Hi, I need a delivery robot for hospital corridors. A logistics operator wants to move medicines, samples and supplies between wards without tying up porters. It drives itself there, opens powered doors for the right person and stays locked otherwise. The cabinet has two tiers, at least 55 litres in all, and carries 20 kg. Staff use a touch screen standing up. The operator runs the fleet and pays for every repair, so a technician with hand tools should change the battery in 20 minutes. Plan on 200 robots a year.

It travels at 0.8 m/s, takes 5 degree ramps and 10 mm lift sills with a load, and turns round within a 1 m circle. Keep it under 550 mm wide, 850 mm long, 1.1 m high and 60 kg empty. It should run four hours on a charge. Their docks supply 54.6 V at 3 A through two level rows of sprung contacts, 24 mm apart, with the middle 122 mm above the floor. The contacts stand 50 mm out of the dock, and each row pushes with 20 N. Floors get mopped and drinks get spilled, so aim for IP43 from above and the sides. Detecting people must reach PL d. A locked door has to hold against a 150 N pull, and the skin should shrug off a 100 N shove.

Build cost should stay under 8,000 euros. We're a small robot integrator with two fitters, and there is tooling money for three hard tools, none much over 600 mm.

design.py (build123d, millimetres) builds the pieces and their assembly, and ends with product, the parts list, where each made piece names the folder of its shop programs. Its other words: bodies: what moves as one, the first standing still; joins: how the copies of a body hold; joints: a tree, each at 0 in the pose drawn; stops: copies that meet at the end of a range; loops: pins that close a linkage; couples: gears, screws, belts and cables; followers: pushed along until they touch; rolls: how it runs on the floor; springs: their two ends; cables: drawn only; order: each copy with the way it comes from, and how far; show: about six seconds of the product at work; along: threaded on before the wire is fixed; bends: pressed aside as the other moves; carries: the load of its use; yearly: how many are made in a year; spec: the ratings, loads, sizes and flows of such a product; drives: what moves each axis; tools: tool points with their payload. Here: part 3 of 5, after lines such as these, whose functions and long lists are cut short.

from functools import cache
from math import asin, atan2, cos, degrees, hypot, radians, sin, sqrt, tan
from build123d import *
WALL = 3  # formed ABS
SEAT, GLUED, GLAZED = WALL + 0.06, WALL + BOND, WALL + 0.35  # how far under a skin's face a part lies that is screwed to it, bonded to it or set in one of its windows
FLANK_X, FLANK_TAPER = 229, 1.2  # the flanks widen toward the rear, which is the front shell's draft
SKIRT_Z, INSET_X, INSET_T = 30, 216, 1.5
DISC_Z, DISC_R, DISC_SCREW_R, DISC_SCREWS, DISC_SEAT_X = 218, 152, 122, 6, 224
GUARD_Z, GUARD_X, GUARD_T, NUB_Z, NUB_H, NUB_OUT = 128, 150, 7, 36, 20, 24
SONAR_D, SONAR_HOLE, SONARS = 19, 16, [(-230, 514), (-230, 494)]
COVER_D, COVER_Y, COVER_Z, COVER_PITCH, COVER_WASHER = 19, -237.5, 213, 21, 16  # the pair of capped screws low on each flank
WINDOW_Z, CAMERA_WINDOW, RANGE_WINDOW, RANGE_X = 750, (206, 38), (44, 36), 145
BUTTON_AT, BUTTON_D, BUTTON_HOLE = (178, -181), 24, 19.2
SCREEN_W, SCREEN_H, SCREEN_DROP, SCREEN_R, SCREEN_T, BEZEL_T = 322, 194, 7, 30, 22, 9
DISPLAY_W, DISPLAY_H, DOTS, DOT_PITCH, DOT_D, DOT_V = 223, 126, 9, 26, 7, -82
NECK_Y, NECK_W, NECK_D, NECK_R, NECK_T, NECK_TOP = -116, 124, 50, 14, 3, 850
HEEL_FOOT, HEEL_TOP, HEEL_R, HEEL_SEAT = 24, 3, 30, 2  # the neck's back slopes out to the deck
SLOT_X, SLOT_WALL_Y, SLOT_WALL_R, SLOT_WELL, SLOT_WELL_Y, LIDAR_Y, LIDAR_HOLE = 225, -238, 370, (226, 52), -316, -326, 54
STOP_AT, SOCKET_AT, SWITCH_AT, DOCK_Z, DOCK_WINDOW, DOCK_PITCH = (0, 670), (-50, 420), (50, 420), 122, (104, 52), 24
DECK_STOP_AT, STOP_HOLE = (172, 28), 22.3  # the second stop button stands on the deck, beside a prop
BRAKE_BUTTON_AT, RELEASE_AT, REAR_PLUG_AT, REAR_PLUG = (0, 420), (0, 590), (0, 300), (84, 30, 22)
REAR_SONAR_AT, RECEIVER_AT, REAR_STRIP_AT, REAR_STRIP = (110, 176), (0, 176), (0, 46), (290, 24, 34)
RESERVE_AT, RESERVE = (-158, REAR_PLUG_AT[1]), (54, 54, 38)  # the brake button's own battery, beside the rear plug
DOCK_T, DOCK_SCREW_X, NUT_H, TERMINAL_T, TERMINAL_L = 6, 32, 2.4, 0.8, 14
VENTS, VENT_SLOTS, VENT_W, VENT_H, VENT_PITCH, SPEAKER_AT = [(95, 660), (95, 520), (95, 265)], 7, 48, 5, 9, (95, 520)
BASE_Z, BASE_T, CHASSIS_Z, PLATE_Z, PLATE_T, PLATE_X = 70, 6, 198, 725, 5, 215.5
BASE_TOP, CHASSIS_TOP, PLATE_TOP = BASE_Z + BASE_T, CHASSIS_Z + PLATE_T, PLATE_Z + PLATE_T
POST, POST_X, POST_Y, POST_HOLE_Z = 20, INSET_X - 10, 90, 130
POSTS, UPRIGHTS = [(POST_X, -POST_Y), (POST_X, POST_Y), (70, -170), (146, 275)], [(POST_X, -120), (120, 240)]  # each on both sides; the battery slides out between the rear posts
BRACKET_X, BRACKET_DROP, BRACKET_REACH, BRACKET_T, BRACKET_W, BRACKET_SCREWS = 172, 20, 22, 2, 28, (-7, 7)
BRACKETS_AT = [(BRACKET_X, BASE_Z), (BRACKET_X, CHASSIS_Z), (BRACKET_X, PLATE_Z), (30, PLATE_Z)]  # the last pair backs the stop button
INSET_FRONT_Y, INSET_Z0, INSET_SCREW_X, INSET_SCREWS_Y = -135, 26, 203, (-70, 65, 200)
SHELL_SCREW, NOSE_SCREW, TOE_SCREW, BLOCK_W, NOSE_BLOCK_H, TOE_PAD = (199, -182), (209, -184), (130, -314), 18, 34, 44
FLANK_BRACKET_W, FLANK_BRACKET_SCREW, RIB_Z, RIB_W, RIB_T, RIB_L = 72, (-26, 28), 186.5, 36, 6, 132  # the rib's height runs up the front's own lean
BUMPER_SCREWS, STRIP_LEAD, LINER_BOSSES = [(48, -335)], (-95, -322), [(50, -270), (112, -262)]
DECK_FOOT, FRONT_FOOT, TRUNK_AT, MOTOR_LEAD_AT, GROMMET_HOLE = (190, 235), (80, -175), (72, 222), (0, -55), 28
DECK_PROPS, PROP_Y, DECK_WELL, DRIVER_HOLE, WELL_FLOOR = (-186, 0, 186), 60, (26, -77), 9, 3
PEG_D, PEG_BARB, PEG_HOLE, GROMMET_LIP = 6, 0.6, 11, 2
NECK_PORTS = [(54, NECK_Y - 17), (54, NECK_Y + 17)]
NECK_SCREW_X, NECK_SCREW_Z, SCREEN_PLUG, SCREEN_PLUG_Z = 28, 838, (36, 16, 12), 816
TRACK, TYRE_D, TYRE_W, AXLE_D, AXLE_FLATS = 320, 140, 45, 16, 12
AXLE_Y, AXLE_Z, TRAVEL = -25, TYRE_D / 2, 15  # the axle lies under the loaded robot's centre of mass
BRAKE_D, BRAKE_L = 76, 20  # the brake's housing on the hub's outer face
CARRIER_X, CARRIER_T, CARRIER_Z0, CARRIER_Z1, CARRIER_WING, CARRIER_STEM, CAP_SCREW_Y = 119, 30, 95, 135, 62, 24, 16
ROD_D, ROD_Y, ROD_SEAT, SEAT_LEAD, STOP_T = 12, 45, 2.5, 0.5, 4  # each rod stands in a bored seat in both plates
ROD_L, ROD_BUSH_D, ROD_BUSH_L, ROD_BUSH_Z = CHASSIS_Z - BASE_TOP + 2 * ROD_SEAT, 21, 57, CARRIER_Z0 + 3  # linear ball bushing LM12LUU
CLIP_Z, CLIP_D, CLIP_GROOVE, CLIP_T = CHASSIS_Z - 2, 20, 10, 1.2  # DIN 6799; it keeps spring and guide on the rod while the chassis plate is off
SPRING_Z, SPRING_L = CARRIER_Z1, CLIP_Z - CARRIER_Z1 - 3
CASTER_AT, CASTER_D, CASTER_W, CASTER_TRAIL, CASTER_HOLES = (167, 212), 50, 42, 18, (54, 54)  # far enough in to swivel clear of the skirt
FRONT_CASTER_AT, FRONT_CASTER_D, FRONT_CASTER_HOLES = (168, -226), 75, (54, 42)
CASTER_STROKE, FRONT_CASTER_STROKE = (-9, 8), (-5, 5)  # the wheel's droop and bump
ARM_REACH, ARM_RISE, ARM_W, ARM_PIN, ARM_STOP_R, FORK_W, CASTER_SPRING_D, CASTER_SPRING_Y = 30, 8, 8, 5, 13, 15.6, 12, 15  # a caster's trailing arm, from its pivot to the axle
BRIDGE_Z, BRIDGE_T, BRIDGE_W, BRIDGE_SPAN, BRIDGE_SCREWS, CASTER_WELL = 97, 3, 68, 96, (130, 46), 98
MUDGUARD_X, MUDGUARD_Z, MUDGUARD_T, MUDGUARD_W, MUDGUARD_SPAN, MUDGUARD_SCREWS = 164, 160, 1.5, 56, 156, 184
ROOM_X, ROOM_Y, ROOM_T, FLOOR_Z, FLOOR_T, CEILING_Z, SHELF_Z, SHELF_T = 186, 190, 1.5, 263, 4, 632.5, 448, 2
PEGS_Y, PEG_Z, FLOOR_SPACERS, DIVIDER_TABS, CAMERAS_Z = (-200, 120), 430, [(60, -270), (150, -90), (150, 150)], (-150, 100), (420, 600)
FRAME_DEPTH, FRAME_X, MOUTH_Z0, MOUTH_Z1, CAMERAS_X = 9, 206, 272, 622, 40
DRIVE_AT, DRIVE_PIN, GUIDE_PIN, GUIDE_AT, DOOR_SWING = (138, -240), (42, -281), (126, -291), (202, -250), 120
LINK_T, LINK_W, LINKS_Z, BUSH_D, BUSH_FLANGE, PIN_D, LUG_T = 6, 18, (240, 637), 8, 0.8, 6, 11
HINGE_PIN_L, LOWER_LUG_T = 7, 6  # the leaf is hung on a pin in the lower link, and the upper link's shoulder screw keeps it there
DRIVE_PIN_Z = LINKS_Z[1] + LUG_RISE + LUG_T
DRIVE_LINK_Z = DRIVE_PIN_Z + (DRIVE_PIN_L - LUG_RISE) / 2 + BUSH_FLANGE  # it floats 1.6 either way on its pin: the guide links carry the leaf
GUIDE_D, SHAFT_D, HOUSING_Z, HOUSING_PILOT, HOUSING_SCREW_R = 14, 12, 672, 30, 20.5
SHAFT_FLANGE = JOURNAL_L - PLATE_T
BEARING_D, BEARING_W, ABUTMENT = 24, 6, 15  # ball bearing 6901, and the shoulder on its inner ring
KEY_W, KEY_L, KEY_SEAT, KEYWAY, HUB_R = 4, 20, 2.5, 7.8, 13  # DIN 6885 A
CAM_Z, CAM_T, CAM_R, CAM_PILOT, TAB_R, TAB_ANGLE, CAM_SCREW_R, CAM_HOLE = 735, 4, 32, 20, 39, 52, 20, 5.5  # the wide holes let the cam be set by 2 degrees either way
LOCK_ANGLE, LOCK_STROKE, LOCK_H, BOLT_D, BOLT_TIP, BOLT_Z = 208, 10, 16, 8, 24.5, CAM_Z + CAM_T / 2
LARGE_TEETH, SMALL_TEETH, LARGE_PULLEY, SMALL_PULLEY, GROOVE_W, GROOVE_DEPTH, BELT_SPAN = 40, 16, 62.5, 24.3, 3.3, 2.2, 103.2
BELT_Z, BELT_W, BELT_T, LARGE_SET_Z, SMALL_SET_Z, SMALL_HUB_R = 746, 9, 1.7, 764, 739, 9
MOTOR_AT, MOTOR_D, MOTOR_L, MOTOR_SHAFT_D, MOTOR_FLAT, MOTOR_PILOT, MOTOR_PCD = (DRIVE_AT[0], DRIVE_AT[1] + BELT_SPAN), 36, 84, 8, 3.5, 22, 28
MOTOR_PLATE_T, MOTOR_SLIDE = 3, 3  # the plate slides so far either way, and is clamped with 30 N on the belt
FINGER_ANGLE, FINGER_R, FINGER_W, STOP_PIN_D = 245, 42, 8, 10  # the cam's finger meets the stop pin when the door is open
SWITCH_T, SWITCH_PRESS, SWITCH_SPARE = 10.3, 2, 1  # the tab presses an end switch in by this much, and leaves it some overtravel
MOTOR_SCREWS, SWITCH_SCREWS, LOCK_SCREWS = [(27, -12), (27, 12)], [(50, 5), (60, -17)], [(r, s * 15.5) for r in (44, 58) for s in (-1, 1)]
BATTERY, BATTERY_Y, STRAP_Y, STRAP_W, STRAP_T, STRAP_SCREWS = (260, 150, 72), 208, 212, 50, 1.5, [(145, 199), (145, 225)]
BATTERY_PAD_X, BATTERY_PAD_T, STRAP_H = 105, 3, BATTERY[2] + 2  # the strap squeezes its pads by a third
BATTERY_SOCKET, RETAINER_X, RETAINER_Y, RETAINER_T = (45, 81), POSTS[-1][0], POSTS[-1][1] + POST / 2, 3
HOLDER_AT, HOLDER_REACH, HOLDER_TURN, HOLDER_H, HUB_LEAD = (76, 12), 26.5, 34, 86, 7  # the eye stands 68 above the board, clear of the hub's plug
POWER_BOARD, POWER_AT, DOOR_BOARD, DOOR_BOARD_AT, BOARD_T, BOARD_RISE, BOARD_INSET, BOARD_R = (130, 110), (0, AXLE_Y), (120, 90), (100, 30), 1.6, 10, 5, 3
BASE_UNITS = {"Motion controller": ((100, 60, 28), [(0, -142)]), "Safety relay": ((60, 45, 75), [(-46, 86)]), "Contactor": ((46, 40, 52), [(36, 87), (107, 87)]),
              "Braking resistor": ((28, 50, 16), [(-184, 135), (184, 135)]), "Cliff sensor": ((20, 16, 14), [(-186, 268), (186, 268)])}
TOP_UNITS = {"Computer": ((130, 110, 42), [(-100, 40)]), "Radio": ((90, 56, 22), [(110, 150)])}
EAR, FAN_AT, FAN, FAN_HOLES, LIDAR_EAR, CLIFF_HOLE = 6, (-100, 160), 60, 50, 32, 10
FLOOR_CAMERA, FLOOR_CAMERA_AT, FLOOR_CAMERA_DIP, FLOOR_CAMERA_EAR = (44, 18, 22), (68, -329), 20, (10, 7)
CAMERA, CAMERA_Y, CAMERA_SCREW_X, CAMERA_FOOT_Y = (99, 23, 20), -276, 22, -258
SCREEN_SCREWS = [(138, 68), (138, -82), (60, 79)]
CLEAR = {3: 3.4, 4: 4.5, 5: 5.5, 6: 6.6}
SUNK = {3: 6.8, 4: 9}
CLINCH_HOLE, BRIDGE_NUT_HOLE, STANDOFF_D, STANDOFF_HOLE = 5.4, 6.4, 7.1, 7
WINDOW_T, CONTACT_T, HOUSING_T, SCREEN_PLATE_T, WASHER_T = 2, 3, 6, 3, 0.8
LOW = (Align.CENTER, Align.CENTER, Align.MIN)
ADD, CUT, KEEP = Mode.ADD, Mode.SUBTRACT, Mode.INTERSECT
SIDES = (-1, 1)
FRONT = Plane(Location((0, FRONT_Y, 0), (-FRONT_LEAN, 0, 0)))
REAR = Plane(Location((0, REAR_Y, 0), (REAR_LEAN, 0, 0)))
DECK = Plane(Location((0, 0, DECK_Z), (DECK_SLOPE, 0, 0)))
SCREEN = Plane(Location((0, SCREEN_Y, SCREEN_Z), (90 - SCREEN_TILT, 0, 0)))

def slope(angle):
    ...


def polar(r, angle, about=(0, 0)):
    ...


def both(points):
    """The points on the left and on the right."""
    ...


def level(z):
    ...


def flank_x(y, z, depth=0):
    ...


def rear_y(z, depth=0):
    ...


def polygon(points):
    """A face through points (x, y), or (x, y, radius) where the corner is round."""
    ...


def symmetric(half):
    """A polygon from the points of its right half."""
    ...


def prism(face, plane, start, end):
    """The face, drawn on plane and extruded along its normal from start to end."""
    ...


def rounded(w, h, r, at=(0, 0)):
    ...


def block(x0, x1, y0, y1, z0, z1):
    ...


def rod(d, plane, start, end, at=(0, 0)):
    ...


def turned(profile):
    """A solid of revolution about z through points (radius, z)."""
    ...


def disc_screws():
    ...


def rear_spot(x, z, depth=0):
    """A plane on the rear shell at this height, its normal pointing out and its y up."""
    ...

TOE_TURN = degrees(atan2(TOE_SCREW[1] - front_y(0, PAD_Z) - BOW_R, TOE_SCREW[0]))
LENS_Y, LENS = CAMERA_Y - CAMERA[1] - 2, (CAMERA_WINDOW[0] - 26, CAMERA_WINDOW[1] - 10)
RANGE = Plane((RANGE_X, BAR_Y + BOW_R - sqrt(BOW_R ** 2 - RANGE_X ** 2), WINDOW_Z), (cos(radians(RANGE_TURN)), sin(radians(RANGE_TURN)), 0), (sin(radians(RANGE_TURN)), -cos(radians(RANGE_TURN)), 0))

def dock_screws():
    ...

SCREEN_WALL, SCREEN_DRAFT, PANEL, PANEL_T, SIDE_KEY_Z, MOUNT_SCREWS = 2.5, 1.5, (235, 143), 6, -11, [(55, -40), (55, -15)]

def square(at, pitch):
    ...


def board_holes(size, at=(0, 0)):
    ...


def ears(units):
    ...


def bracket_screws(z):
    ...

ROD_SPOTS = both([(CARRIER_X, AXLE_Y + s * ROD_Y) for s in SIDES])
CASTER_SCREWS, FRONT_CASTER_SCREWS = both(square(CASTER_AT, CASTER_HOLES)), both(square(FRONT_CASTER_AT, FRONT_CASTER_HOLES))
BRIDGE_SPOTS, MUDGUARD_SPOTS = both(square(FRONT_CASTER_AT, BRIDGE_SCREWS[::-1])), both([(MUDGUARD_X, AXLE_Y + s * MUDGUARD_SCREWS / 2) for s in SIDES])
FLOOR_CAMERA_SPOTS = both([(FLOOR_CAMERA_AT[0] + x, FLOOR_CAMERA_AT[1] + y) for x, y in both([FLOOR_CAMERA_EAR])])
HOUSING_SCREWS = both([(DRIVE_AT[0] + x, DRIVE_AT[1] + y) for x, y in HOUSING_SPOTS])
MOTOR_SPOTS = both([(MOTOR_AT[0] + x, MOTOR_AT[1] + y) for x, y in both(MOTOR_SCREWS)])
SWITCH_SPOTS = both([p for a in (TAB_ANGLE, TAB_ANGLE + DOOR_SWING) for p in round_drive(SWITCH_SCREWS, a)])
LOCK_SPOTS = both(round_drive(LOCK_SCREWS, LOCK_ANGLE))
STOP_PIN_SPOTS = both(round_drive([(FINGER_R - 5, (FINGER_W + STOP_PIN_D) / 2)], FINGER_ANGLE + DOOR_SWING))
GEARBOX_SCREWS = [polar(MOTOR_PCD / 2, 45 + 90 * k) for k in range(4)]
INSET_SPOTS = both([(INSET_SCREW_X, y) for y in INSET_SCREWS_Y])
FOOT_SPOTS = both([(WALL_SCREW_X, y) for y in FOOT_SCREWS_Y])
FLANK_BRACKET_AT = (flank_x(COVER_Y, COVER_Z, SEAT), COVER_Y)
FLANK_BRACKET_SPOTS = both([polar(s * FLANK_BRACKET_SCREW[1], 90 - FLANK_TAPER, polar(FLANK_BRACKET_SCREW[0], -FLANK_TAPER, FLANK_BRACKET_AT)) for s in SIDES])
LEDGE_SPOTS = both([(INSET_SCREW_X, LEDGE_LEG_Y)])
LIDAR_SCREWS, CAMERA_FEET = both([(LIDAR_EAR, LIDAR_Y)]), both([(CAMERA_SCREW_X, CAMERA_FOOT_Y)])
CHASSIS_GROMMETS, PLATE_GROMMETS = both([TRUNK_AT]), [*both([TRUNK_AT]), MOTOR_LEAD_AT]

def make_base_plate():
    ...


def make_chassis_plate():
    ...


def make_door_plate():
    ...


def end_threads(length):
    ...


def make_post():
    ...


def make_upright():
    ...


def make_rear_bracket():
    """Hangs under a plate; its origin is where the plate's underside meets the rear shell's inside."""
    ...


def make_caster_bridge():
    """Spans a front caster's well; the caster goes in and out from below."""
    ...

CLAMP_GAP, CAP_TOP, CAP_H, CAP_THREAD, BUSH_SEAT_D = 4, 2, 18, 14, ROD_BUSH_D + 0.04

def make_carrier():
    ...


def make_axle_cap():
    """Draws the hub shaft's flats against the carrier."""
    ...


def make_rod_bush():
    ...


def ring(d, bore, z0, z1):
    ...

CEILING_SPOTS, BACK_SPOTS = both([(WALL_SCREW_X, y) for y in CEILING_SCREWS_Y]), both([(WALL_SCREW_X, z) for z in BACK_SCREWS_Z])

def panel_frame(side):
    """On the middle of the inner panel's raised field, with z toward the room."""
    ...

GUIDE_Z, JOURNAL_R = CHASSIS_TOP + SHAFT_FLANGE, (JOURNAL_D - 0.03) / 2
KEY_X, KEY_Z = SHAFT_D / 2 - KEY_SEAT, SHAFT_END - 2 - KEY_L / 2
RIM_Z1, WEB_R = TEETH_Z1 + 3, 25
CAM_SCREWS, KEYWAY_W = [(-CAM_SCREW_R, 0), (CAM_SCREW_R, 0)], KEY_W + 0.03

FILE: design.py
def make_motor_plate():
    """Carries the gearmotor and slides on the door plate; its screws stand clear of pulley and belt."""
    with BuildPart() as part:
        with BuildSketch():
            RectangleRounded(70, 50, 4)
            Circle(MOTOR_PILOT / 2 + 0.1, mode=CUT)
            with Locations(*both(MOTOR_SCREWS)):
                SlotCenterToCenter(2 * MOTOR_SLIDE, CLEAR[4], rotation=90, mode=CUT)
        extrude(amount=MOTOR_PLATE_T)
        with Locations(*GEARBOX_SCREWS):
            Hole(CLEAR[3] / 2)
    return part.part


def make_cam_plate():
    """Its tab trips the end switches some 7 degrees before each end, its notch takes the lock's bolt, and its finger ends the swing."""
    with BuildPart() as part:
        with BuildSketch():
            Circle(CAM_R)
            with Locations(Rot(0, 0, TAB_ANGLE)):
                add(polygon([(CAM_R - 5, -14), (TAB_R, -3, 4), (TAB_R, 3, 4), (CAM_R - 5, 14)]))
            with Locations(Rot(0, 0, FINGER_ANGLE)):
                add(rounded(FINGER_R, FINGER_W, 2, (FINGER_R / 2, 0)))
            with Locations(Rot(0, 0, LOCK_ANGLE)):
                add(rounded(2 * (CAM_R - BOLT_TIP), BOLT_D + 1, 1, (CAM_R, 0)), mode=CUT)
            Circle(CAM_PILOT / 2 + 0.15, mode=CUT)
        extrude(amount=CAM_T / 2, both=True)
        with Locations(*CAM_SCREWS):
            Hole(2)
    return part.part


def board(size):
    with BuildPart() as part:
        add(prism(rounded(*size, BOARD_R), Plane.XY, 0, BOARD_T))
        with Locations(*board_holes(size)):
            Hole(3.2 / 2)
    return part.part


def make_power_board():
    return board(POWER_BOARD)


def make_door_board():
    return board(DOOR_BOARD)


# ---------------------------------------------------------------- Bought parts, to their outer sizes
def socketed(profile, across, top, depth):
    with BuildPart() as part:
        add(turned(profile))
        with BuildSketch(level(top)):
            RegularPolygon(across / 2, 6, major_radius=False)
        extrude(amount=-depth, mode=CUT)
    return part.part


def shank(d, length):
    return [(0, -length), (0.38 * d, -length), (d / 2, 0.12 * d - length)]


@cache
def cap_screw(d, length):
    r = {3: 5.5, 4: 7, 5: 8.5, 6: 10}[d] / 2
    return socketed([*shank(d, length), (d / 2, 0), (r, 0), (r, 0.9 * d), (r - 0.1 * d, d), (0, d)], {3: 2.5, 4: 3, 5: 4, 6: 5}[d], d, 0.55 * d)


@cache
def button_screw(d, length):
    r, h = 0.95 * d, 0.55 * d
    return socketed([*shank(d, length), (d / 2, 0), (r, 0), (r, 0.15 * h), (0.9 * r, 0.4 * h), (0.41 * r, h), (0, h)], {3: 2, 4: 2.5}[d], h, 0.3 * d)


@cache
def sunk_screw(d, length):
    return socketed([*shank(d, length), (d / 2, -0.62 * d), (1.12 * d, 0), (0, 0)], {3: 2, 4: 2.5}[d], 0, 0.4 * d)


@cache
def set_screw(d, length):
    return socketed([*shank(d, length), (d / 2, 0), (0, 0)], d / 2, 0, d / 2)


def insert(d, length):
    return ring(d + 1, d, -length, 0)


def clinch_nut(d=4):
    hole, body = {4: (CLINCH_HOLE, 7.9), 5: (BRIDGE_NUT_HOLE, 8.7)}[d]
    return turned([(d / 2, -0.9), (hole / 2, -0.9), (hole / 2, 0), (body / 2, 0), (body / 2, 2), (d / 2, 2)])


def make_contact_nut():
    with BuildPart() as part:
        with BuildSketch():
            RegularPolygon(5.5 / 2, 6, major_radius=False)
            Circle(1.5, mode=CUT)
        extrude(amount=NUT_H)
    return part.part


def make_ring_terminal():
    """Its crimp barrel points along x."""
    with BuildPart() as part:
        add([rod(5.6, Plane.XY, 0, TERMINAL_T), block(0, 6, -1.5, 1.5, 0, TERMINAL_T), rod(4, Plane.YZ, 5, TERMINAL_L, (0, TERMINAL_T / 2))])
        Hole(1.6)
    return part.part


def make_stop_pin():
    return socketed([*shank(5, PLATE_T), (2.5, 0), (STOP_PIN_D / 2, 0), (STOP_PIN_D / 2, 11, 1), (0, 11)], 3, 11, 2.5)


def standoff():
    return ring(STANDOFF_D, 4, 0, 8)


def spacer(d, length):
    """Hexagon spacer, with a stud below and a tapped hole above."""
    with BuildPart() as part:
        with BuildSketch():
            RegularPolygon(0.875 * d + 0.125 * (d == 3), 6, major_radius=False)
        extrude(amount=length)
        add(rod(d, Plane.XY, -5, 0))
        add(rod(d, Plane.XY, length - 2.5 * d, length), mode=CUT)
    return part.part


def shoulder_screw(length, head):
    return socketed([*shank(5, LINK_T), (2.5, 0), (PIN_D / 2 - 0.02, 0), (PIN_D / 2 - 0.02, length), (5, length), (5, length + head), (0, length + head)], 3, length + head, 2.5)


def make_hinge_pin():
    r = PIN_D / 2 - 0.02
    return socketed([*shank(5, LINK_T), (2.5, 0), (r, 0), (r, HINGE_PIN_L - 1), (r - 0.6, HINGE_PIN_L), (0, HINGE_PIN_L)], 3, HINGE_PIN_L, 2.5)


def make_guide_rod():
    with BuildPart() as part:
        Cylinder(ROD_D / 2, ROD_L, align=LOW)
        chamfer(part.edges().filter_by(GeomType.CIRCLE), 0.8)
        add(end_threads(ROD_L), mode=CUT)
        with Locations((0, 0, CLIP_Z - BASE_TOP + ROD_SEAT)):
            add(ring(CLIP_D, CLIP_GROOVE, -0.05, CLIP_T), mode=CUT)
    return part.part


AXLE_END = CARRIER_X - CARRIER_T / 2 - 3 - TRACK / 2


def make_hub_stator():
    """Along z, which points outward from the middle of the tyre: shaft, windings and brake."""
    with BuildPart() as part:
        add(turned([(3.75, AXLE_END), (AXLE_D / 2, AXLE_END), (AXLE_D / 2, -TYRE_W / 2 - 3.5), (10, -TYRE_W / 2 - 3.5), (10, -15), (49, -15), (49, 13),
                    (BRAKE_D / 2 - 4, 13), (BRAKE_D / 2 - 4, TYRE_W / 2 + BRAKE_L - 4), (0, TYRE_W / 2 + BRAKE_L - 4), (0, -20), (3.75, -20)]))
        add([block(-9, 9, s * (AXLE_FLATS / 2 + 2) - 2, s * (AXLE_FLATS / 2 + 2) + 2, AXLE_END, -TYRE_W / 2 - 3.5) for s in SIDES], mode=CUT)
    return part.part


def make_hub_rotor():
    w = TYRE_W / 2
    with BuildPart() as part:
        add(turned([(10.03, -w), (57, -w), (57, w), (53, w), (51, w - 3), (BRAKE_D / 2, w - 3), (BRAKE_D / 2, w + BRAKE_L, 3), (0, w + BRAKE_L),
                    (0, w + BRAKE_L - 3), (BRAKE_D / 2 - 3, w + BRAKE_L - 3), (BRAKE_D / 2 - 3, 13.05), (49.5, 13.05), (49.5, -15.05), (10.03, -15.05)]))
        with Locations((0, 0, w - 3)), PolarLocations(45, 6):
            Cylinder(3.5, 2, align=LOW)
    return part.part


def make_hub_tyre():
    w = TYRE_W / 2
    return turned([(57, -w), (TYRE_D / 2, -w, 6), (TYRE_D / 2, w, 6), (57, w)])


def caster_plate(top, holes):
    """A caster's parts stand on the floor, about the swivel's axis."""
    with BuildPart() as part:
        add([prism(rounded(holes[0] + 13, holes[1] + 13, 6), Plane.XY, top - 3, top), rod(44, Plane.XY, top - 9, top - 3), rod(12, Plane.XY, top - 22, top - 9)])
        with Locations(*square((0, 0), holes)):
            Hole(CLEAR[5] / 2, 2 * top)
    return part.part


ARM_L, ARM_SLOPE = hypot(ARM_REACH, ARM_RISE), degrees(atan2(ARM_RISE, ARM_REACH))


def arm_pivot(d):
    return CASTER_TRAIL - ARM_REACH, d / 2 + ARM_RISE


def arm_swing(stroke):
    """The arm's angles at the ends of the wheel's stroke."""
    return [round(ARM_SLOPE - degrees(asin((ARM_RISE - z) / ARM_L)), 1) for z in stroke]


def caster_spring_ends(top, d):
    return d / 2 + 7, top - 11


def caster_fork(top, d, stroke):
    """Its cheeks carry the arm's pivot, and their curved slots end its swing."""
    crown, throat, (y, z), (droop, bump) = top - 9, top - 24, arm_pivot(d), arm_swing(stroke)
    with BuildPart() as part:
        add([rod(44, Plane.XY, crown - 2, crown), prism(polygon([(y - 6, crown), (y - 6, z - 5, 5), (7, z - 16, 3), (7, throat), (8, throat), (8, crown)]), Plane.YZ, -FORK_W / 2, FORK_W / 2)])
        add([rod(12.06, Plane.XY, top - 22.1, crown), rod(ARM_PIN + 0.06, Plane.YZ, -9, 9, (y, z)), block(-ARM_W / 2 - 0.05, ARM_W / 2 + 0.05, -22, 22, 0, z + 10)], mode=CUT)
        with BuildSketch(Plane.YZ):
            with BuildLine(mode=Mode.PRIVATE):
                way = CenterArc((y, z), ARM_STOP_R, droop - ARM_SLOPE, bump - droop)
            SlotArc(way, ARM_PIN + 0.06)
        extrude(amount=FORK_W, both=True, mode=CUT)
    return part.part


def caster_arm(d):
    r, (y, z) = d / 2, arm_pivot(d)
    with BuildPart() as part:
        add(prism(polygon([(y - 5, z + 5, 4), (y - 5, z - 4, 4), (CASTER_TRAIL + 7, r - 9, 6), (CASTER_TRAIL + 7, r + 7, 2), (7, r + 7)]), Plane.YZ, -ARM_W / 2, ARM_W / 2))
        add([rod(ARM_PIN, Plane.YZ, -FORK_W / 2, FORK_W / 2, at) for at in ((y, z), polar(ARM_STOP_R, -ARM_SLOPE, (y, z)))])
        add(rod(8.06, Plane.YZ, -9, 9, (CASTER_TRAIL, r)), mode=CUT)
    return part.part


def caster_spring(top, d):
    low, high = caster_spring_ends(top, d)
    return ring(CASTER_SPRING_D, CASTER_SPRING_D - 3.2, 0, high - low)


def caster_wheel(d):
    r, w = d / 2, CASTER_W / 2
    half = [(4, 8), (r, 8, 2), (r, w, 4), (r - 8, w), (r - 10, w - 2), (7, w - 2), (6, w), (0, w)]
    return turned([(p[0], s * p[1], *p[2:]) for s in SIDES for p in half[::s]])


def make_gearmotor():
    """Hangs from its plate, whose underside is z = 0: gearbox, motor and encoder."""
    r = MOTOR_D / 2
    with BuildPart() as part:
        add(turned([(0, -MOTOR_L), (r - 2, -MOTOR_L, 2), (r - 2, -38), (r, -38), (r, 0), (MOTOR_PILOT / 2, 0), (MOTOR_PILOT / 2, 2), (0, 2)]))
        add([rod(MOTOR_SHAFT_D + 0.04, Plane.XY, -16, 2), *(rod(3, Plane.XY, -7, 0, at) for at in GEARBOX_SCREWS)], mode=CUT)
    return part.part


def make_gearmotor_shaft():
    with BuildPart() as part:
        add(rod(MOTOR_SHAFT_D - 0.02, Plane.XY, -16, 25))
        add(block(-5, 5, -5, -MOTOR_FLAT, 5, 26), mode=CUT)
    return part.part


def make_belt():
    span = BELT_SPAN
    lean = degrees(atan2((LARGE_PULLEY - SMALL_PULLEY) / 2, sqrt(span ** 2 - ((LARGE_PULLEY - SMALL_PULLEY) / 2) ** 2)))
    with BuildPart() as part:
        with BuildSketch():
            for grow, mode in ((BELT_T, ADD), (0, CUT)):
                with BuildLine():
                    large = CenterArc((0, 0), LARGE_PULLEY / 2 + grow, 180 - lean, 180 + 2 * lean)
                    small = CenterArc((0, span), SMALL_PULLEY / 2 + grow, lean, 180 - 2 * lean)
                    Line(large @ 1, small @ 0)
                    Line(small @ 1, large @ 0)
                make_face(mode=mode)
        extrude(amount=BELT_W)
    return part.part


def make_end_switch():
    """About the drive shaft, its middle at z = 0."""
    with BuildPart() as part:
        add(prism(rounded(16, 28, 2, (55, -6)), Plane.XY, -SWITCH_T / 2, SWITCH_T / 2))
        add([rod(4.1, Plane.YZ, 46, 53), rod(6.1, Plane.YZ, 55 - SWITCH_PRESS, 56.5 + SWITCH_SPARE)], mode=CUT)
        with Locations(*SWITCH_SCREWS):
            Hole(3.1 / 2)
    return part.part


def make_switch_plunger():
    """With its roller, as the cam's tab presses it."""
    with BuildPart() as part:
        add([rod(5, Plane.XY, -3, 3, (TAB_R + 2.5, 0)), rod(4, Plane.YZ, TAB_R + 2.5, 55), rod(6, Plane.YZ, 55, 56.5)])
    return part.part


def make_lock_body():
    with BuildPart() as part:
        add([block(CAM_R + 2, 80, -11, 11, 0, LOCK_H), prism(rounded(23, 38, 3, (51, 0)), Plane.XY, 0, 2)])
        add([rod(BOLT_D + 0.1, Plane.YZ, CAM_R, 70, (0, BOLT_Z - PLATE_TOP)), *(rod(CLEAR[3], Plane.XY, 0, 2, at) for at in LOCK_SCREWS)], mode=CUT)
    return part.part


def make_lock_bolt():
    with BuildPart() as part:
        add(rod(BOLT_D, Plane.YZ, BOLT_TIP, 70 - LOCK_STROKE, (0, BOLT_Z - PLATE_TOP)))
        chamfer(part.faces().sort_by(Axis.X)[0].edges(), 0.8)
    return part.part


def make_battery():
    with BuildPart() as part:
        Box(*BATTERY, align=LOW)
        fillet(part.edges(), 3)
        add(block(-20, 20, BATTERY_SOCKET[0], BATTERY_SOCKET[0] + 22, BATTERY[2], BATTERY_SOCKET[1] + 6))  # keyed socket, reached from behind
    return part.part


def unit(size, fins=0):
    """A cased unit with two ears, and its keyed sockets on the other two sides."""
    w, d, h = size
    with BuildPart() as part:
        add([prism(rounded(w, d, 3), Plane.XY, 0, h), prism(rounded(w + 4 * EAR, min(d, 24), 4), Plane.XY, 0, 2)])
        add([rod(CLEAR[4], Plane.XY, 0, 2, (s * (w / 2 + EAR), 0)) for s in SIDES], mode=CUT)
        if fins:
            with Locations((0, 0, h)), GridLocations(w / (fins + 1), 0, fins, 1):
                Box(w / (fins + 1) / 2, d, 2 * min(10, h / 4), mode=CUT)
        add([block(-0.4 * w, 0.4 * w, s * (d / 2 + 1) - 3, s * (d / 2 + 1) + 3, 3, 11) for s in SIDES])
    return part.part


def make_fan():
    with BuildPart() as part:
        add(prism(rounded(FAN, FAN, 4), Plane.XY, 0, 15))
        add([rod(FAN - 4, Plane.XY, 0, 15), *(rod(CLEAR[4], Plane.XY, 0, 15, at) for at in square((0, 0), (FAN_HOLES, FAN_HOLES)))], mode=CUT)
        Cylinder(13, 14, align=LOW)
        with Locations((0, 0, 7)), PolarLocations(20, 7):
            Box(18, 12, 1, rotation=(35, 0, 0))
    return part.part


def make_lidar():
    with BuildPart() as part:
        add([prism(rounded(50, 50, 6), Plane.XY, 0, 34), prism(rounded(2 * LIDAR_EAR + 12, 20, 4), Plane.XY, 0, 3)])
        add(turned([(0, 34), (26, 34), (26, 44, 1), (22, 44), (22, 57, 2), (18.5, 57), (18.5, 102, 3), (0, 102)]))
        add([rod(CLEAR[4], Plane.XY, 0, 3, (s * LIDAR_EAR, 0)) for s in SIDES], mode=CUT)
    return part.part


def make_depth_camera():
    """Its back at z = 0."""
    with BuildPart() as part:
        add(prism(rounded(CAMERA[0], CAMERA[2], 99), Plane.XY, 0, CAMERA[1]))
        add([*(rod(3, Plane.XY, 0, 6, (s * CAMERA_SCREW_X, 0)) for s in SIDES), *(rod(9, Plane.XY, CAMERA[1] - 1, CAMERA[1], (x, 0)) for x in (-32, -10, 10, 32))], mode=CUT)
    return part.part


def make_floor_camera():
    """Its back at y = 0; its face leans forward, so that it sees the floor from 0.1 m ahead of the bumper."""
    w, d, h = FLOOR_CAMERA
    face = Plane(Location((0, -d, h), (90 + FLOOR_CAMERA_DIP, 0, 0)))
    with BuildPart() as part:
        add([prism(polygon([(0, 0), (0, h), (-d, h), (h * slope(FLOOR_CAMERA_DIP) - d, 0)]), Plane.YZ, -w / 2, w / 2), prism(rounded(w - 10, 18, 4, (0, 4)), Plane.XY, 0, 3)])
        add([*(rod(8, face, -1, 0, at) for at in both([(14, -10)])), *(rod(CLEAR[4], Plane.XY, 0, 3, at) for at in both([FLOOR_CAMERA_EAR]))], mode=CUT)
    return part.part


def make_rear_strip():
    """A hollow rubber profile that stands 10 proud of the rear guards."""
    length, h, depth = REAR_STRIP
    with BuildPart() as part:
        add(prism(symmetric([(h / 2, 0), (h / 2, depth, 11)]), Plane.YZ, -length / 2, length / 2))
        add(prism(symmetric([(h / 2 - 2, 8, 1), (h / 2 - 2, depth - 2, 9)]), Plane.YZ, -length / 2, length / 2), mode=CUT)
    return part.part


def connector(size):
    """A keyed plug in its socket, with the latch on top."""
    w, d, h = size
    with BuildPart() as part:
        add([prism(rounded(w, d, 2), Plane.XY, 0, h), prism(rounded(8, d / 2, 1), Plane.XY, h, h + 2)])
    return part.part


def make_cargo_camera():
    with BuildPart() as part:
        add(prism(polygon([(-16, 0), (16, 0), (16, 12), (-16, 30)]), Plane.YZ, -16, 16))
        add(rod(12, Plane.XY, 0, 2), mode=CUT)
    return part.part


def make_range_sensor():
    with BuildPart() as part:
        add([prism(rounded(20, 20, 2), Plane.XY, -6.5, -0.8), prism(rounded(28, 26, 2), Plane.XY, -11, -6.5)])
    return part.part


def make_sonar():
    return turned([(0, -12), (SONAR_HOLE / 2 - 0.25, -12), (SONAR_HOLE / 2 - 0.25, 0), (SONAR_D / 2, 0), (SONAR_D / 2, 4, 1.2), (0, 4)])


def make_screw_cover():
    """Pushed onto its washer."""
    r = COVER_WASHER / 2 - 0.02
    return turned([(0, 3.1), (r, 3.1), (r, 0), (COVER_D / 2, 0), (COVER_D / 2, 4.2, 1.2), (1.5, 4.2), (0, 3.8)])


def make_display():
    with BuildPart() as part:
        add([prism(rounded(*PANEL, 0.5), Plane.XY, -SCREEN_WALL - PANEL_T, -SCREEN_WALL), block(-45, 45, -40, 10, -15, -SCREEN_WALL - PANEL_T)])
    return part.part


def make_microphone_array():
    return block(-112, 112, DOT_V - 6, DOT_V + 6, -SCREEN_WALL - 3, -SCREEN_WALL)


def make_side_key():
    x = SCREEN_WALL - SCREEN_W / 2
    with BuildPart() as part:
        add([prism(rounded(12, 4, 99, (0, SIDE_KEY_Z)), Plane.YZ, x - SCREEN_WALL - 1.5, x + 1), block(x + 0.2, x + 5, -9, 9, SIDE_KEY_Z - 5, SIDE_KEY_Z + 2)])
    return part.part


def panel_part(d, depth, head):
    """A switch or socket in a round panel hole; the panel's face is z = 0."""
    return turned([(0, -depth), (d / 2 - 1.5, -depth), (d / 2 - 1.5, -12), (d / 2, -12), (d / 2, 0), *head, (0, head[-1][1])])


def make_stop_button():
    return panel_part(22, 42, [(15, 0), (15, 9), (9, 9), (9, 14), (20, 14), (20, 24, 6), (8, 26)])


def make_push_button():
    return panel_part(19, 24, [(BUTTON_D / 2, 0), (BUTTON_D / 2 - 1, 1.5), (8.5, 1.5), (8.5, 1)])


def make_release_lock():
    """Its key frees the core, which pulls out with both locks' release cords."""
    with BuildPart() as part:
        add(panel_part(19, 30, [(11.5, 0), (10.5, 3)]))
        add(block(-1, 1, -4, 4, -10, 3), mode=CUT)
    return part.part


def make_charging_socket():
    return panel_part(19, 22, [(12, 0), (12, 6), (7.5, 6), (7.5, -4)])


def panel_nut(d):
    with BuildPart() as part:
        with BuildSketch(level(-SEAT)):
            RegularPolygon(d / 2 + 2, 6, major_radius=False)
            Circle(d / 2, mode=CUT)
        extrude(amount=-3)
    return part.part


def make_speaker():
    return turned([(0, 22), (16, 22), (16, 12), (34, 3), (38, 3), (38, 0), (33, 0), (10, 8), (0, 6)])


def make_deck_plug():
    r = DRIVER_HOLE / 2
    return turned([(0, -WALL), (r - 0.3, -WALL), (r + 0.2, 1 - WALL), (r + 0.2, 0), (r + 1.5, 0), (r, 1), (0, 1)])


def make_lead_bush():
    return turned([(3, 0), (4.7, 0), (5.15, 1), (5.15, BASE_T), (7, BASE_T), (7, BASE_T + 1.5), (3, BASE_T + 1.5)])


def make_battery_pad():
    return prism(rounded(30, STRAP_W - 4, 2), Plane.XY, -BATTERY_PAD_T, 0)


def make_reserve_battery():
    return prism(rounded(*RESERVE[:2], 4), Plane.XY, 0, RESERVE[2])


def make_vent_filter():
    return prism(rounded(VENT_W + 16, VENT_SLOTS * VENT_PITCH + 12, 4), Plane.XY, 0, 3)


def grommet(hole, bore):
    r, top = hole / 2, PLATE_T + GROMMET_LIP
    return turned([(bore / 2, -GROMMET_LIP), (r - 0.5, -GROMMET_LIP), (r + 0.7, 0), (r, 0), (r, PLATE_T), (r + 2, PLATE_T), (r + 2, top), (bore / 2, top)])


# ---------------------------------------------------------------- Where each copy stands; of a pair, the left one comes first
UP, DOWN, FORE, AFT = (0, 0, 1), (0, 0, -1), (0, -1, 0), (0, 1, 0)
HERE = [Location()]


def at(spots, z, way=UP):
    return [Plane((x, y, z), (1, 0, 0), way).location for x, y in spots]


def on_flanks(x, spots):
    return [Plane((s * x, y, z), (0, s, 0), (s, 0, 0)).location for y, z in spots for s in SIDES]


def on_rear(spots, depth=0, turn=0):
    return [rear_spot(x, z, depth).location * Rot(turn, 0, 0) for x, z in spots]


def on(plane, spots, z, turn=0):
    return [plane.location * Location((*spot, z), (turn, 0, 0)) for spot in spots]


def flipped(spot, z, angle=0):
    """A flat piece on the right, and turned over on the left."""
    return [Location((s * spot[0], spot[1], z), (0, 180 * (s < 0), 0)) * Rot(0, 0, angle) for s in SIDES]


def facing(spot, z, angle):
    """A piece that is symmetric about its own x, turned by angle on the right."""
    return [Location((s * spot[0], spot[1], z), (0, 0, 90 - s * (90 - angle))) for s in SIDES]


def shifted(spot, x, y):
    return both([(spot[0] + x, spot[1] + y)])


SHELL_SPOTS = both([(x, z - BRACKET_DROP) for x, z in BRACKETS_AT])
GUIDE_PINS = [place for z in LINKS_Z for place in at(both([GUIDE_PIN]), z + LINK_T)]
DRIVE_PINS, KEYED = at(both([DRIVE_PIN]), DRIVE_PIN_Z), [place * Rot(0, 0, -90) for place in at(both([DRIVE_AT]), PLATE_TOP)]
CAM_SPOTS = [p for spot in CAM_SCREWS for p in shifted(DRIVE_AT, *spot)]
BEARINGS = [place for z in (HOUSING_Z, PLATE_TOP - BEARING_W) for place in at(both([DRIVE_AT]), z)]
SWITCHES = [place for angle in (TAB_ANGLE, TAB_ANGLE + DOOR_SWING) for place in flipped(DRIVE_AT, PLATE_TOP + SWITCH_T / 2, angle)]
HUBS, DOCK = on_flanks(TRACK / 2, [(AXLE_Y, AXLE_Z)]), rear_spot(0, DOCK_Z)
TERMINALS = [DOCK.location * Location((s * DOCK_SCREW_X, s * DOCK_PITCH / 2, -DOCK_T - NUT_H), (180, 0, 90 - 90 * s)) for s in SIDES]
RANGES = [Pos(0, 0, WINDOW_Z) * Rot(0, 180 * (s < 0), 0) * Pos(0, 0, -WINDOW_Z) for s in SIDES]
NECK_SPOTS = [(s * NECK_SCREW_X, NECK_Y + NECK_D / 2) for s in SIDES]
FLANK_BRACKETS = facing(FLANK_BRACKET_AT, CHASSIS_Z, -FLANK_TAPER)
FLANK_SCREWS = [p * Location((0, s * COVER_PITCH / 2, COVER_Z - CHASSIS_Z), (0, 90, 0)) for s in SIDES for p in FLANK_BRACKETS]
BOARD_SPOTS = ((board_holes(POWER_BOARD, POWER_AT), BASE_TOP), (board_holes(DOOR_BOARD, DOOR_BOARD_AT), PLATE_TOP))

PLACES = {
    # Chassis
    "Base plate": at([(0, 0)], BASE_Z),
    "Caster plate": at(both([CASTER_AT]), 0),
    "Caster fork": at(both([CASTER_AT]), 0),
    "Caster arm": at(both([CASTER_AT]), 0),
    "Caster spring": at(shifted(CASTER_AT, 0, CASTER_SPRING_Y), caster_spring_ends(BASE_Z, CASTER_D)[0]),
    "Caster wheel": [Pos(x, y + CASTER_TRAIL, CASTER_D / 2) * Rot(0, 90, 0) for x, y in both([CASTER_AT])],
    "Front caster plate": at(both([FRONT_CASTER_AT]), 0),
    "Front caster fork": at(both([FRONT_CASTER_AT]), 0),
    "Front caster arm": at(both([FRONT_CASTER_AT]), 0),
    "Front caster spring": at(shifted(FRONT_CASTER_AT, 0, CASTER_SPRING_Y), caster_spring_ends(BRIDGE_Z, FRONT_CASTER_D)[0]),
    "Front caster wheel": [Pos(x, y + CASTER_TRAIL, FRONT_CASTER_D / 2) * Rot(0, 90, 0) for x, y in both([FRONT_CASTER_AT])],

    "Caster screw": at(CASTER_SCREWS, BASE_Z - 3, DOWN) + at(FRONT_CASTER_SCREWS, BRIDGE_Z - 3, DOWN),
    "Caster bridge": facing(FRONT_CASTER_AT, BASE_TOP, 90),
    "Bridge nut": at(FRONT_CASTER_SCREWS, BRIDGE_Z + BRIDGE_T),
    "Bridge screw": at(BRIDGE_SPOTS, BASE_TOP + BRIDGE_T),
    "Post": at(both(POSTS[:-1]), BASE_TOP) + facing(POSTS[-1], BASE_TOP, 90),
    "Guide rod": at(ROD_SPOTS, BASE_TOP - ROD_SEAT),
    "Base screw": at(both(POSTS), BASE_Z, DOWN),
    "Chassis plate": at([(0, 0)], CHASSIS_Z),
    "Chassis screw": at(both(POSTS), CHASSIS_TOP),
    "Rod screw": at(ROD_SPOTS, BASE_Z, DOWN) + at(ROD_SPOTS, CHASSIS_TOP),
    "Upright": at(both(UPRIGHTS), CHASSIS_TOP),
    "Lower upright screw": at(both(UPRIGHTS), CHASSIS_Z, DOWN),
    "Door plate": at([(0, 0)], PLATE_Z),
    "Upper upright screw": at(both(UPRIGHTS), PLATE_TOP),
    "Rear bracket": [p for x, z in BRACKETS_AT for p in at(both([(x, rear_y(z, SEAT))]), z)],
    "Bracket nut": on_rear(SHELL_SPOTS, SEAT + BRACKET_T, 180),
    "Bracket screw": [p for z in (BASE_Z, CHASSIS_Z, PLATE_Z) for p in at(bracket_screws(z), z - BRACKET_T, DOWN)],
    # Drive units
    "Carrier": at(both([(CARRIER_X, AXLE_Y)]), AXLE_Z),
    "Axle cap": at(both([(CARRIER_X, AXLE_Y)]), AXLE_Z),
    "Cap screw": at(both([(CARRIER_X, AXLE_Y + s * CAP_SCREW_Y) for s in SIDES]), AXLE_Z + CAP_TOP - CAP_H, DOWN),
    "Rod bush": at(ROD_SPOTS, ROD_BUSH_Z),
    "Spring guide": at(ROD_SPOTS, CLIP_Z, DOWN),
    "Spring": at(ROD_SPOTS, SPRING_Z),
    "Rod clip": at(ROD_SPOTS, CLIP_Z),
    "Helper spring": at(both([(CARRIER_X, AXLE_Y)]), CARRIER_Z1),
    "Droop stop": at(ROD_SPOTS, BASE_TOP),
    "Hub stator": HUBS,
    "Hub rotor": HUBS,
    "Hub tyre": HUBS,
    "Mudguard": facing((MUDGUARD_X, AXLE_Y), BASE_TOP, 90),
    "Mudguard screw": at(MUDGUARD_SPOTS, BASE_TOP + MUDGUARD_T),
    # Electrics in the base
    "Battery tray": at([(0, BATTERY_Y)], BASE_TOP),
    "Battery": at([(0, BATTERY_Y)], BASE_TOP + STRAP_T),
    "Battery strap": at([(0, STRAP_Y)], BASE_TOP + STRAP_T),
    "Battery pad": at(both([(BATTERY_PAD_X, STRAP_Y)]), BASE_TOP + STRAP_T + STRAP_H) + [p * Rot(0, 0, 90) for p in at(both([(BATTERY_PAD_X - 3, RETAINER_Y)]), POST_HOLE_Z, AFT)],
    "Strap screw": at(both(STRAP_SCREWS), BASE_TOP + 2 * STRAP_T),
    "Battery retainer": at([(0, RETAINER_Y)], POST_HOLE_Z, AFT),
    "Retainer screw": at(both([(RETAINER_X, RETAINER_Y + RETAINER_T)]), POST_HOLE_Z, AFT),
    "Board spacer": [p for spots, z in BOARD_SPOTS for p in at(spots, z)],
    "Power board": at([POWER_AT], BASE_TOP + BOARD_RISE),
    "Board screw": [p for spots, z in BOARD_SPOTS for p in at(spots, z + BOARD_RISE + BOARD_T)],
    "Lead holder": facing(HOLDER_AT, BASE_TOP, HOLDER_TURN),
    "Holder insert": at(both([HOLDER_AT]), BASE_TOP, DOWN),
    "Holder screw": at(both([HOLDER_AT]), BASE_Z, DOWN),
    "Motion controller": at(BASE_UNITS["Motion controller"][1], BASE_TOP),
    "Safety relay": at(BASE_UNITS["Safety relay"][1], BASE_TOP),
    "Contactor": at(BASE_UNITS["Contactor"][1], BASE_TOP),
    "Braking resistor": at(BASE_UNITS["Braking resistor"][1], BASE_TOP),
    "Cliff sensor": at(BASE_UNITS["Cliff sensor"][1], BASE_TOP),
    "Floor camera": at(both([FLOOR_CAMERA_AT]), BASE_TOP),
    "Base unit screw": at(ears(BASE_UNITS), BASE_TOP + 2) + at(FLOOR_CAMERA_SPOTS, BASE_TOP + 3),
    "Lidar": at([(0, LIDAR_Y)], BASE_TOP),
    "Lidar screw": at(LIDAR_SCREWS, BASE_TOP + 3),
    "Dock holder": [DOCK.location],
    "Dock contact": on(DOCK, [(0, s * DOCK_PITCH / 2) for s in SIDES], 1),
    "Contact screw": on(DOCK, dock_screws(), 1 + CONTACT_T - SUNK[3] / 2 + 1.12 * 3),
    "Contact nut": on(DOCK, dock_screws(), -DOCK_T, 180) + [p * Pos(0, 0, TERMINAL_T) for p in TERMINALS],
    "Ring terminal": TERMINALS,
    "Grommet": at(CHASSIS_GROMMETS, CHASSIS_Z) + at(PLATE_GROMMETS, PLATE_Z),
    "Lead bush": at([STRIP_LEAD], BASE_Z),
    # Cargo room
    "Left wall": HERE,
    "Right wall": HERE,
    "Wall nut": at(FOOT_SPOTS, CHASSIS_TOP + ROOM_T) + at(CEILING_SPOTS, CEILING_Z - ROOM_T, DOWN) + [p for x, z in BACK_SPOTS for p in at([(x, ROOM_Y - ROOM_T)], z, FORE)],
    "Shelf peg": on_flanks(ROOM_X + ROOM_T - 8, [(y, PEG_Z) for y in PEGS_Y]),
    "Wall screw": at(FOOT_SPOTS, CHASSIS_Z, DOWN),
    "Floor spacer": at(both(FLOOR_SPACERS), CHASSIS_TOP),
    "Cargo floor": at([(0, 0)], FLOOR_Z),
    "Floor screw": at(both(FLOOR_SPACERS), FLOOR_Z + FLOOR_T),
    "Floor seal": at([(0, 0)], FLOOR_Z + FLOOR_T),
    "Divider": [Plane((-1.5, 0, FLOOR_Z + FLOOR_T), AFT, (1, 0, 0)).location],
    "Shelf": at([(0, 0)], SHELF_Z),
    "Back wall": at([(0, ROOM_Y + ROOM_T)], 0, FORE),
    "Back screw": [p for x, z in BACK_SPOTS for p in at([(x, ROOM_Y + ROOM_T)], z, AFT)],
    "Cargo camera": [Plane((CAMERAS_X, ROOM_Y + ROOM_T, z), (-1, 0, 0), AFT).location for z in CAMERAS_Z],
    "Ceiling": at([(0, 0)], CEILING_Z),
    "Ceiling screw": at(CEILING_SPOTS, CEILING_Z + ROOM_T),
    # Doors
    "Door frame": HERE,
    "Door gasket": HERE,
    "Recess trim": HERE,
    "Left door skin": HERE,
    "Right door skin": HERE,
    "Left door panel": [panel_frame(-1)],
    "Right door panel": [panel_frame(1)],
    "Meeting seal": [panel_frame(1)],
    "Left upper lug": HERE,
    "Right upper lug": HERE,
    "Left lower lug": HERE,
    "Right lower lug": HERE,
    "Lug insert": DRIVE_PINS,
    "Pivot bush": GUIDE_PINS + at(both([DRIVE_PIN]), DRIVE_LINK_Z - BUSH_FLANGE),
    "Shaft bush": at(both([GUIDE_AT]), GUIDE_Z, DOWN) + at(both([GUIDE_AT]), PLATE_Z - SHAFT_FLANGE),
    "Hinge pin": GUIDE_PINS[:2],
    "Shoulder screw": GUIDE_PINS[2:],
    "Drive pin": DRIVE_PINS,
    "Guide shaft": facing(GUIDE_AT, GUIDE_Z, -90),
    "Lower guide link": flipped(GUIDE_AT, LINKS_Z[0] + LINK_T / 2),
    "Upper guide link": flipped(GUIDE_AT, LINKS_Z[1] + LINK_T / 2),
    "Drive link": flipped(DRIVE_AT, DRIVE_LINK_Z + LINK_T / 2),
    "Drive shaft": KEYED,
    "Bearing housing": at(both([DRIVE_AT]), PLATE_TOP),
    "Housing screw": at(HOUSING_SCREWS, PLATE_TOP),
    "Outer ring": BEARINGS,
    "Inner ring": BEARINGS,
    "Key": KEYED,
    "Large pulley": KEYED,
    "Cam plate": flipped(DRIVE_AT, CAM_Z + CAM_T / 2),
    "Cam washer": at(CAM_SPOTS, PLATE_TOP + RIM_Z1),
    "Cam screw": at(CAM_SPOTS, PLATE_TOP + RIM_Z1 + WASHER_T),
    "Large set screw": at(shifted(DRIVE_AT, 0, -KEY_X - KEY_W - 5), LARGE_SET_Z, FORE),
    "Gearmotor": at(both([MOTOR_AT]), PLATE_TOP),
    "Gearmotor shaft": at(both([MOTOR_AT]), PLATE_TOP),
    "Motor plate": at(both([MOTOR_AT]), PLATE_TOP),
    "Gearbox screw": at([p for spot in GEARBOX_SCREWS for p in shifted(MOTOR_AT, *spot)], PLATE_TOP + MOTOR_PLATE_T),
    "Motor washer": at(MOTOR_SPOTS, PLATE_TOP + MOTOR_PLATE_T),
    "Motor screw": at(MOTOR_SPOTS, PLATE_TOP + MOTOR_PLATE_T + WASHER_T),
    "Small pulley": at(both([MOTOR_AT]), PLATE_TOP),
    "Small set screw": at(shifted(MOTOR_AT, 0, -MOTOR_FLAT - 5), SMALL_SET_Z, FORE),
    "Belt": at(both([DRIVE_AT]), BELT_Z),
    "End switch": SWITCHES,
    "Switch plunger": SWITCHES[:2] + [p * Pos(-SWITCH_PRESS, 0) for p in SWITCHES[2:]],
    "Switch screw": at(SWITCH_SPOTS, PLATE_TOP + SWITCH_T),
    "Lock body": facing(DRIVE_AT, PLATE_TOP, LOCK_ANGLE),
    "Lock bolt": facing(DRIVE_AT, PLATE_TOP, LOCK_ANGLE),
    "Lock screw": at(LOCK_SPOTS, PLATE_TOP + 2),
    "Stop pin": at(STOP_PIN_SPOTS, PLATE_TOP),
    # Top bay
    "Door board": at([DOOR_BOARD_AT], PLATE_TOP + BOARD_RISE),
    "Computer": at(TOP_UNITS["Computer"][1], PLATE_TOP),
    "Radio": at(TOP_UNITS["Radio"][1], PLATE_TOP),
    "Top unit screw": at(ears(TOP_UNITS) + CAMERA_FEET, PLATE_TOP + 2),
    "Fan": at([FAN_AT], PLATE_TOP),
    "Fan screw": at(square(FAN_AT, (FAN_HOLES, FAN_HOLES)), PLATE_TOP + 15),
    "Camera bracket": at([(0, CAMERA_Y)], PLATE_TOP),
    "Depth camera": at([(0, CAMERA_Y)], WINDOW_Z, FORE),
    "Camera screw": at(both([(CAMERA_SCREW_X, CAMERA_Y + BRACKET_T)]), WINDOW_Z, AFT),
    # Screen
    "Neck": at([(0, NECK_Y)], PLATE_TOP),
    "Neck screw": at(both(NECK_PORTS), PLATE_Z, DOWN),
    "Screen plug": at([(0, NECK_Y - NECK_D / 2 + NECK_T)], SCREEN_PLUG_Z, AFT),
    "Screen bezel": [SCREEN.location],
    "Screen back": [SCREEN.location],
    "Screen mount": HERE,
    "Mount insert": on(SCREEN, both(MOUNT_SCREWS), -SCREEN_T),
    "Screen plate": on(SCREEN, [(0, 0)], SCREEN_WALL - SCREEN_T),
    "Mount screw": on(SCREEN, both(MOUNT_SCREWS), SCREEN_WALL + SCREEN_PLATE_T - SCREEN_T),
    "Display": [SCREEN.location],
    "Microphone array": [SCREEN.location],
    "Side key": [SCREEN.location],
    "Bezel insert": on(SCREEN, both(SCREEN_SCREWS), -BEZEL_T, 180),
    "Bezel screw": on(SCREEN, both(SCREEN_SCREWS), -BEZEL_T - 3, 180),
    "Spigot insert": at([(x, y - NECK_T - 0.3) for x, y in NECK_SPOTS], NECK_SCREW_Z, AFT),
    "Neck heel": HERE,
    "Spigot screw": at([(x, y + HEEL_SEAT) for x, y in NECK_SPOTS], NECK_SCREW_Z, AFT),
    # Skin
    "Left inset": HERE,
    "Right inset": HERE,
    "Disc standoff": on_flanks(INSET_X, [(y, DISC_Z + z) for y, z in disc_screws()]),
    "Inset top screw": at(INSET_SPOTS[2:], PLATE_TOP + INSET_T),
    "Inset side screw": on_flanks(INSET_X + INSET_T, [(s * POST_Y, POST_HOLE_Z) for s in SIDES]),
    "Left side shell": HERE,
    "Right side shell": HERE,
    "Disc": on_flanks(DISC_SEAT_X + SEAT - WALL, [(0, DISC_Z)]),
    "Disc screw": on_flanks(DISC_SEAT_X + SEAT, [(y, DISC_Z + z) for y, z in disc_screws()]),
    "Slot liner": HERE,
    "Liner boss": at(both(LINER_BOSSES), BASE_TOP),
    "Liner insert": at(both(LINER_BOSSES), BASE_TOP, DOWN),
    "Liner screw": at(both(LINER_BOSSES), BASE_Z, DOWN),
    "Nose": HERE,
    "Window tape": HERE,
    "Nose window": HERE,
    "Left corner pad": HERE,
    "Right corner pad": HERE,
    "Nose block": flipped(NOSE_SCREW, BASE_TOP + NOSE_BLOCK_H / 2, -FLANK_TAPER),
    "Toe block": facing(TOE_SCREW, BASE_TOP, TOE_TURN),
    "Nose insert": at(both([NOSE_SCREW, TOE_SCREW]), BASE_TOP, DOWN),
    "Nose screw": at(both([NOSE_SCREW]), BASE_Z, DOWN),
    "Bumper": HERE,
    "Contact strip": HERE,
    "Bumper screw": at(both(BUMPER_SCREWS), BASE_Z - WALL, DOWN),
    "Toe screw": at(both([TOE_SCREW]), BASE_Z - WALL, DOWN),
    "Front shell": HERE,
    "Shell block": facing(SHELL_SCREW, PLATE_TOP, -FLANK_TAPER),
    "Lip rib": on(FRONT, [(0, 0)], RIB_Z),
    "Shell screw": at(both([SHELL_SCREW]), PLATE_TOP + 8),
    "Flank bracket": FLANK_BRACKETS,
    "Flank nut": [p * Location((0, 0, -BRACKET_T), (180, 0, 0)) for p in FLANK_SCREWS],
    "Flank bracket screw": at(FLANK_BRACKET_SPOTS, CHASSIS_Z - BRACKET_T, DOWN),
    "Cover washer": [p * Pos(0, 0, SEAT) for p in FLANK_SCREWS],
    "Flank screw": [p * Pos(0, 0, SEAT + WASHER_T) for p in FLANK_SCREWS],
    "Screw cover": [p * Pos(0, 0, SEAT) for p in FLANK_SCREWS],
    "Sonar": [p * Rot(0, 90, 0) for y, z in SONARS for p in facing((flank_x(y, z), y), z, -FLANK_TAPER)],
    "Sensor bar": HERE,
    "Camera bezel": HERE,
    "Camera window": at([(0, LENS_Y)], WINDOW_Z, FORE),
    "Range window": RANGES,
    "Range sensor": [p * RANGE.location for p in RANGES],
    "Deck": [DECK.location],
    "Deck foot": at(both([DECK_FOOT]), PLATE_TOP),
    "Deck insert": at(both([DECK_FOOT]), PLATE_TOP, DOWN),
    "Deck screw": at(both([DECK_FOOT]), PLATE_Z, DOWN) + at(both([DECK_WELL]), PLATE_TOP + WELL_FLOOR),
    "Deck prop": at([(x, PROP_Y) for x in DECK_PROPS], PLATE_TOP),
    "Front foot": at(both([FRONT_FOOT]), PLATE_TOP + GROMMET_LIP),
    "Foot grommet": at(both([FRONT_FOOT]), PLATE_Z),
    "Deck well": at(both([DECK_WELL]), PLATE_TOP),
    "Deck plug": on(DECK, both([DECK_WELL]), 0),
    "Deck ledge": at(both([(INSET_SCREW_X, 0)]), PLATE_TOP),
    "Ledge screw": at(LEDGE_SPOTS, PLATE_TOP + WELL_FLOOR) + at(INSET_SPOTS[:2], PLATE_TOP + INSET_T + WELL_FLOOR),
    "Deck seal": [DECK.location],
    "Neck seal": HERE,
    "Push button": on(DECK, [BUTTON_AT], 0),
    "Main switch": on_rear([SWITCH_AT]),
    "Panel nut": on(DECK, [BUTTON_AT], 0) + on_rear([SWITCH_AT, SOCKET_AT, BRAKE_BUTTON_AT, RELEASE_AT]),
    "Rear shell": [REAR.location],
    "Left rear guard": [REAR.location],
    "Right rear guard": [REAR.location],
    "Rear screw": on_rear(SHELL_SPOTS[2:]),
    "Guard screw": on_rear(SHELL_SPOTS[:2], -GUARD_T),
    "Stop button": on_rear([STOP_AT]) + on(DECK, [DECK_STOP_AT], 0),
    "Stop nut": on_rear([STOP_AT]) + on(DECK, [DECK_STOP_AT], 0),
    "Charging socket": on_rear([SOCKET_AT]),
    "Vent filter": on_rear(both([at for at in VENTS if at != SPEAKER_AT]), GLUED, 180),
    "Speaker": on_rear(both([SPEAKER_AT]), GLUED, 180),
    "Brake button": on_rear([BRAKE_BUTTON_AT]),
    "Release lock": on_rear([RELEASE_AT]),
    "Rear sonar": on_rear(both([REAR_SONAR_AT])),
    "Dock receiver": on_rear([RECEIVER_AT]),
    "Rear strip": on_rear([REAR_STRIP_AT]),
    "Rear plug": on_rear([REAR_PLUG_AT], GLUED, 180),
    "Reserve battery": on_rear([RESERVE_AT], GLUED, 180),
}


def placed(name, piece):
    return [place * piece for place in PLACES[name]]


if __name__ == "__main__":
    assembly = Compound(children=[
        *placed("Base plate", make_base_plate()),  # Base plate
        *placed("Caster plate", caster_plate(BASE_Z, CASTER_HOLES)),  # Caster plate
        *placed("Caster fork", caster_fork(BASE_Z, CASTER_D, CASTER_STROKE)),  # Caster fork
        *placed("Caster arm", caster_arm(CASTER_D)),  # Caster arm
        *placed("Caster spring", caster_spring(BASE_Z, CASTER_D)),  # Caster spring
        *placed("Caster wheel", caster_wheel(CASTER_D)),  # Caster wheel
        *placed("Front caster plate", caster_plate(BRIDGE_Z, FRONT_CASTER_HOLES)),  # Front caster plate
        *placed("Front caster fork", caster_fork(BRIDGE_Z, FRONT_CASTER_D, FRONT_CASTER_STROKE)),  # Front caster fork
        *placed("Front caster arm", caster_arm(FRONT_CASTER_D)),  # Front caster arm
        *placed("Front caster spring", caster_spring(BRIDGE_Z, FRONT_CASTER_D)),  # Front caster spring
        *placed("Front caster wheel", caster_wheel(FRONT_CASTER_D)),  # Front caster wheel
        *placed("Caster screw", cap_screw(5, 8)),  # Caster screw
        *placed("Caster bridge", make_caster_bridge()),  # Caster bridge
        *placed("Bridge nut", clinch_nut(5)),  # Bridge nut
        *placed("Bridge screw", cap_screw(5, 8)),  # Bridge screw
        *placed("Post", make_post()),  # Post
        *placed("Guide rod", make_guide_rod()),  # Guide rod
        *placed("Base screw", cap_screw(5, 16)),  # Base screw
        *placed("Chassis plate", make_chassis_plate()),  # Chassis plate
        *placed("Chassis screw", cap_screw(5, 16)),  # Chassis screw
        *placed("Rod screw", cap_screw(5, 12)),  # Rod screw
        *placed("Upright", make_upright()),  # Upright
        *placed("Lower upright screw", cap_screw(5, 16)),  # Lower upright screw
        *placed("Door plate", make_door_plate()),  # Door plate
        *placed("Upper upright screw", cap_screw(5, 16)),  # Upper upright screw
        *placed("Rear bracket", make_rear_bracket()),  # Rear bracket
        *placed("Bracket nut", clinch_nut()),  # Bracket nut
        *placed("Bracket screw", cap_screw(4, 8)),  # Bracket screw
        *placed("Carrier", make_carrier()),  # Carrier
        *placed("Axle cap", make_axle_cap()),  # Axle cap
        *placed("Cap screw", cap_screw(6, 30)),  # Cap screw
        *placed("Rod bush", make_rod_bush()),  # Rod bush
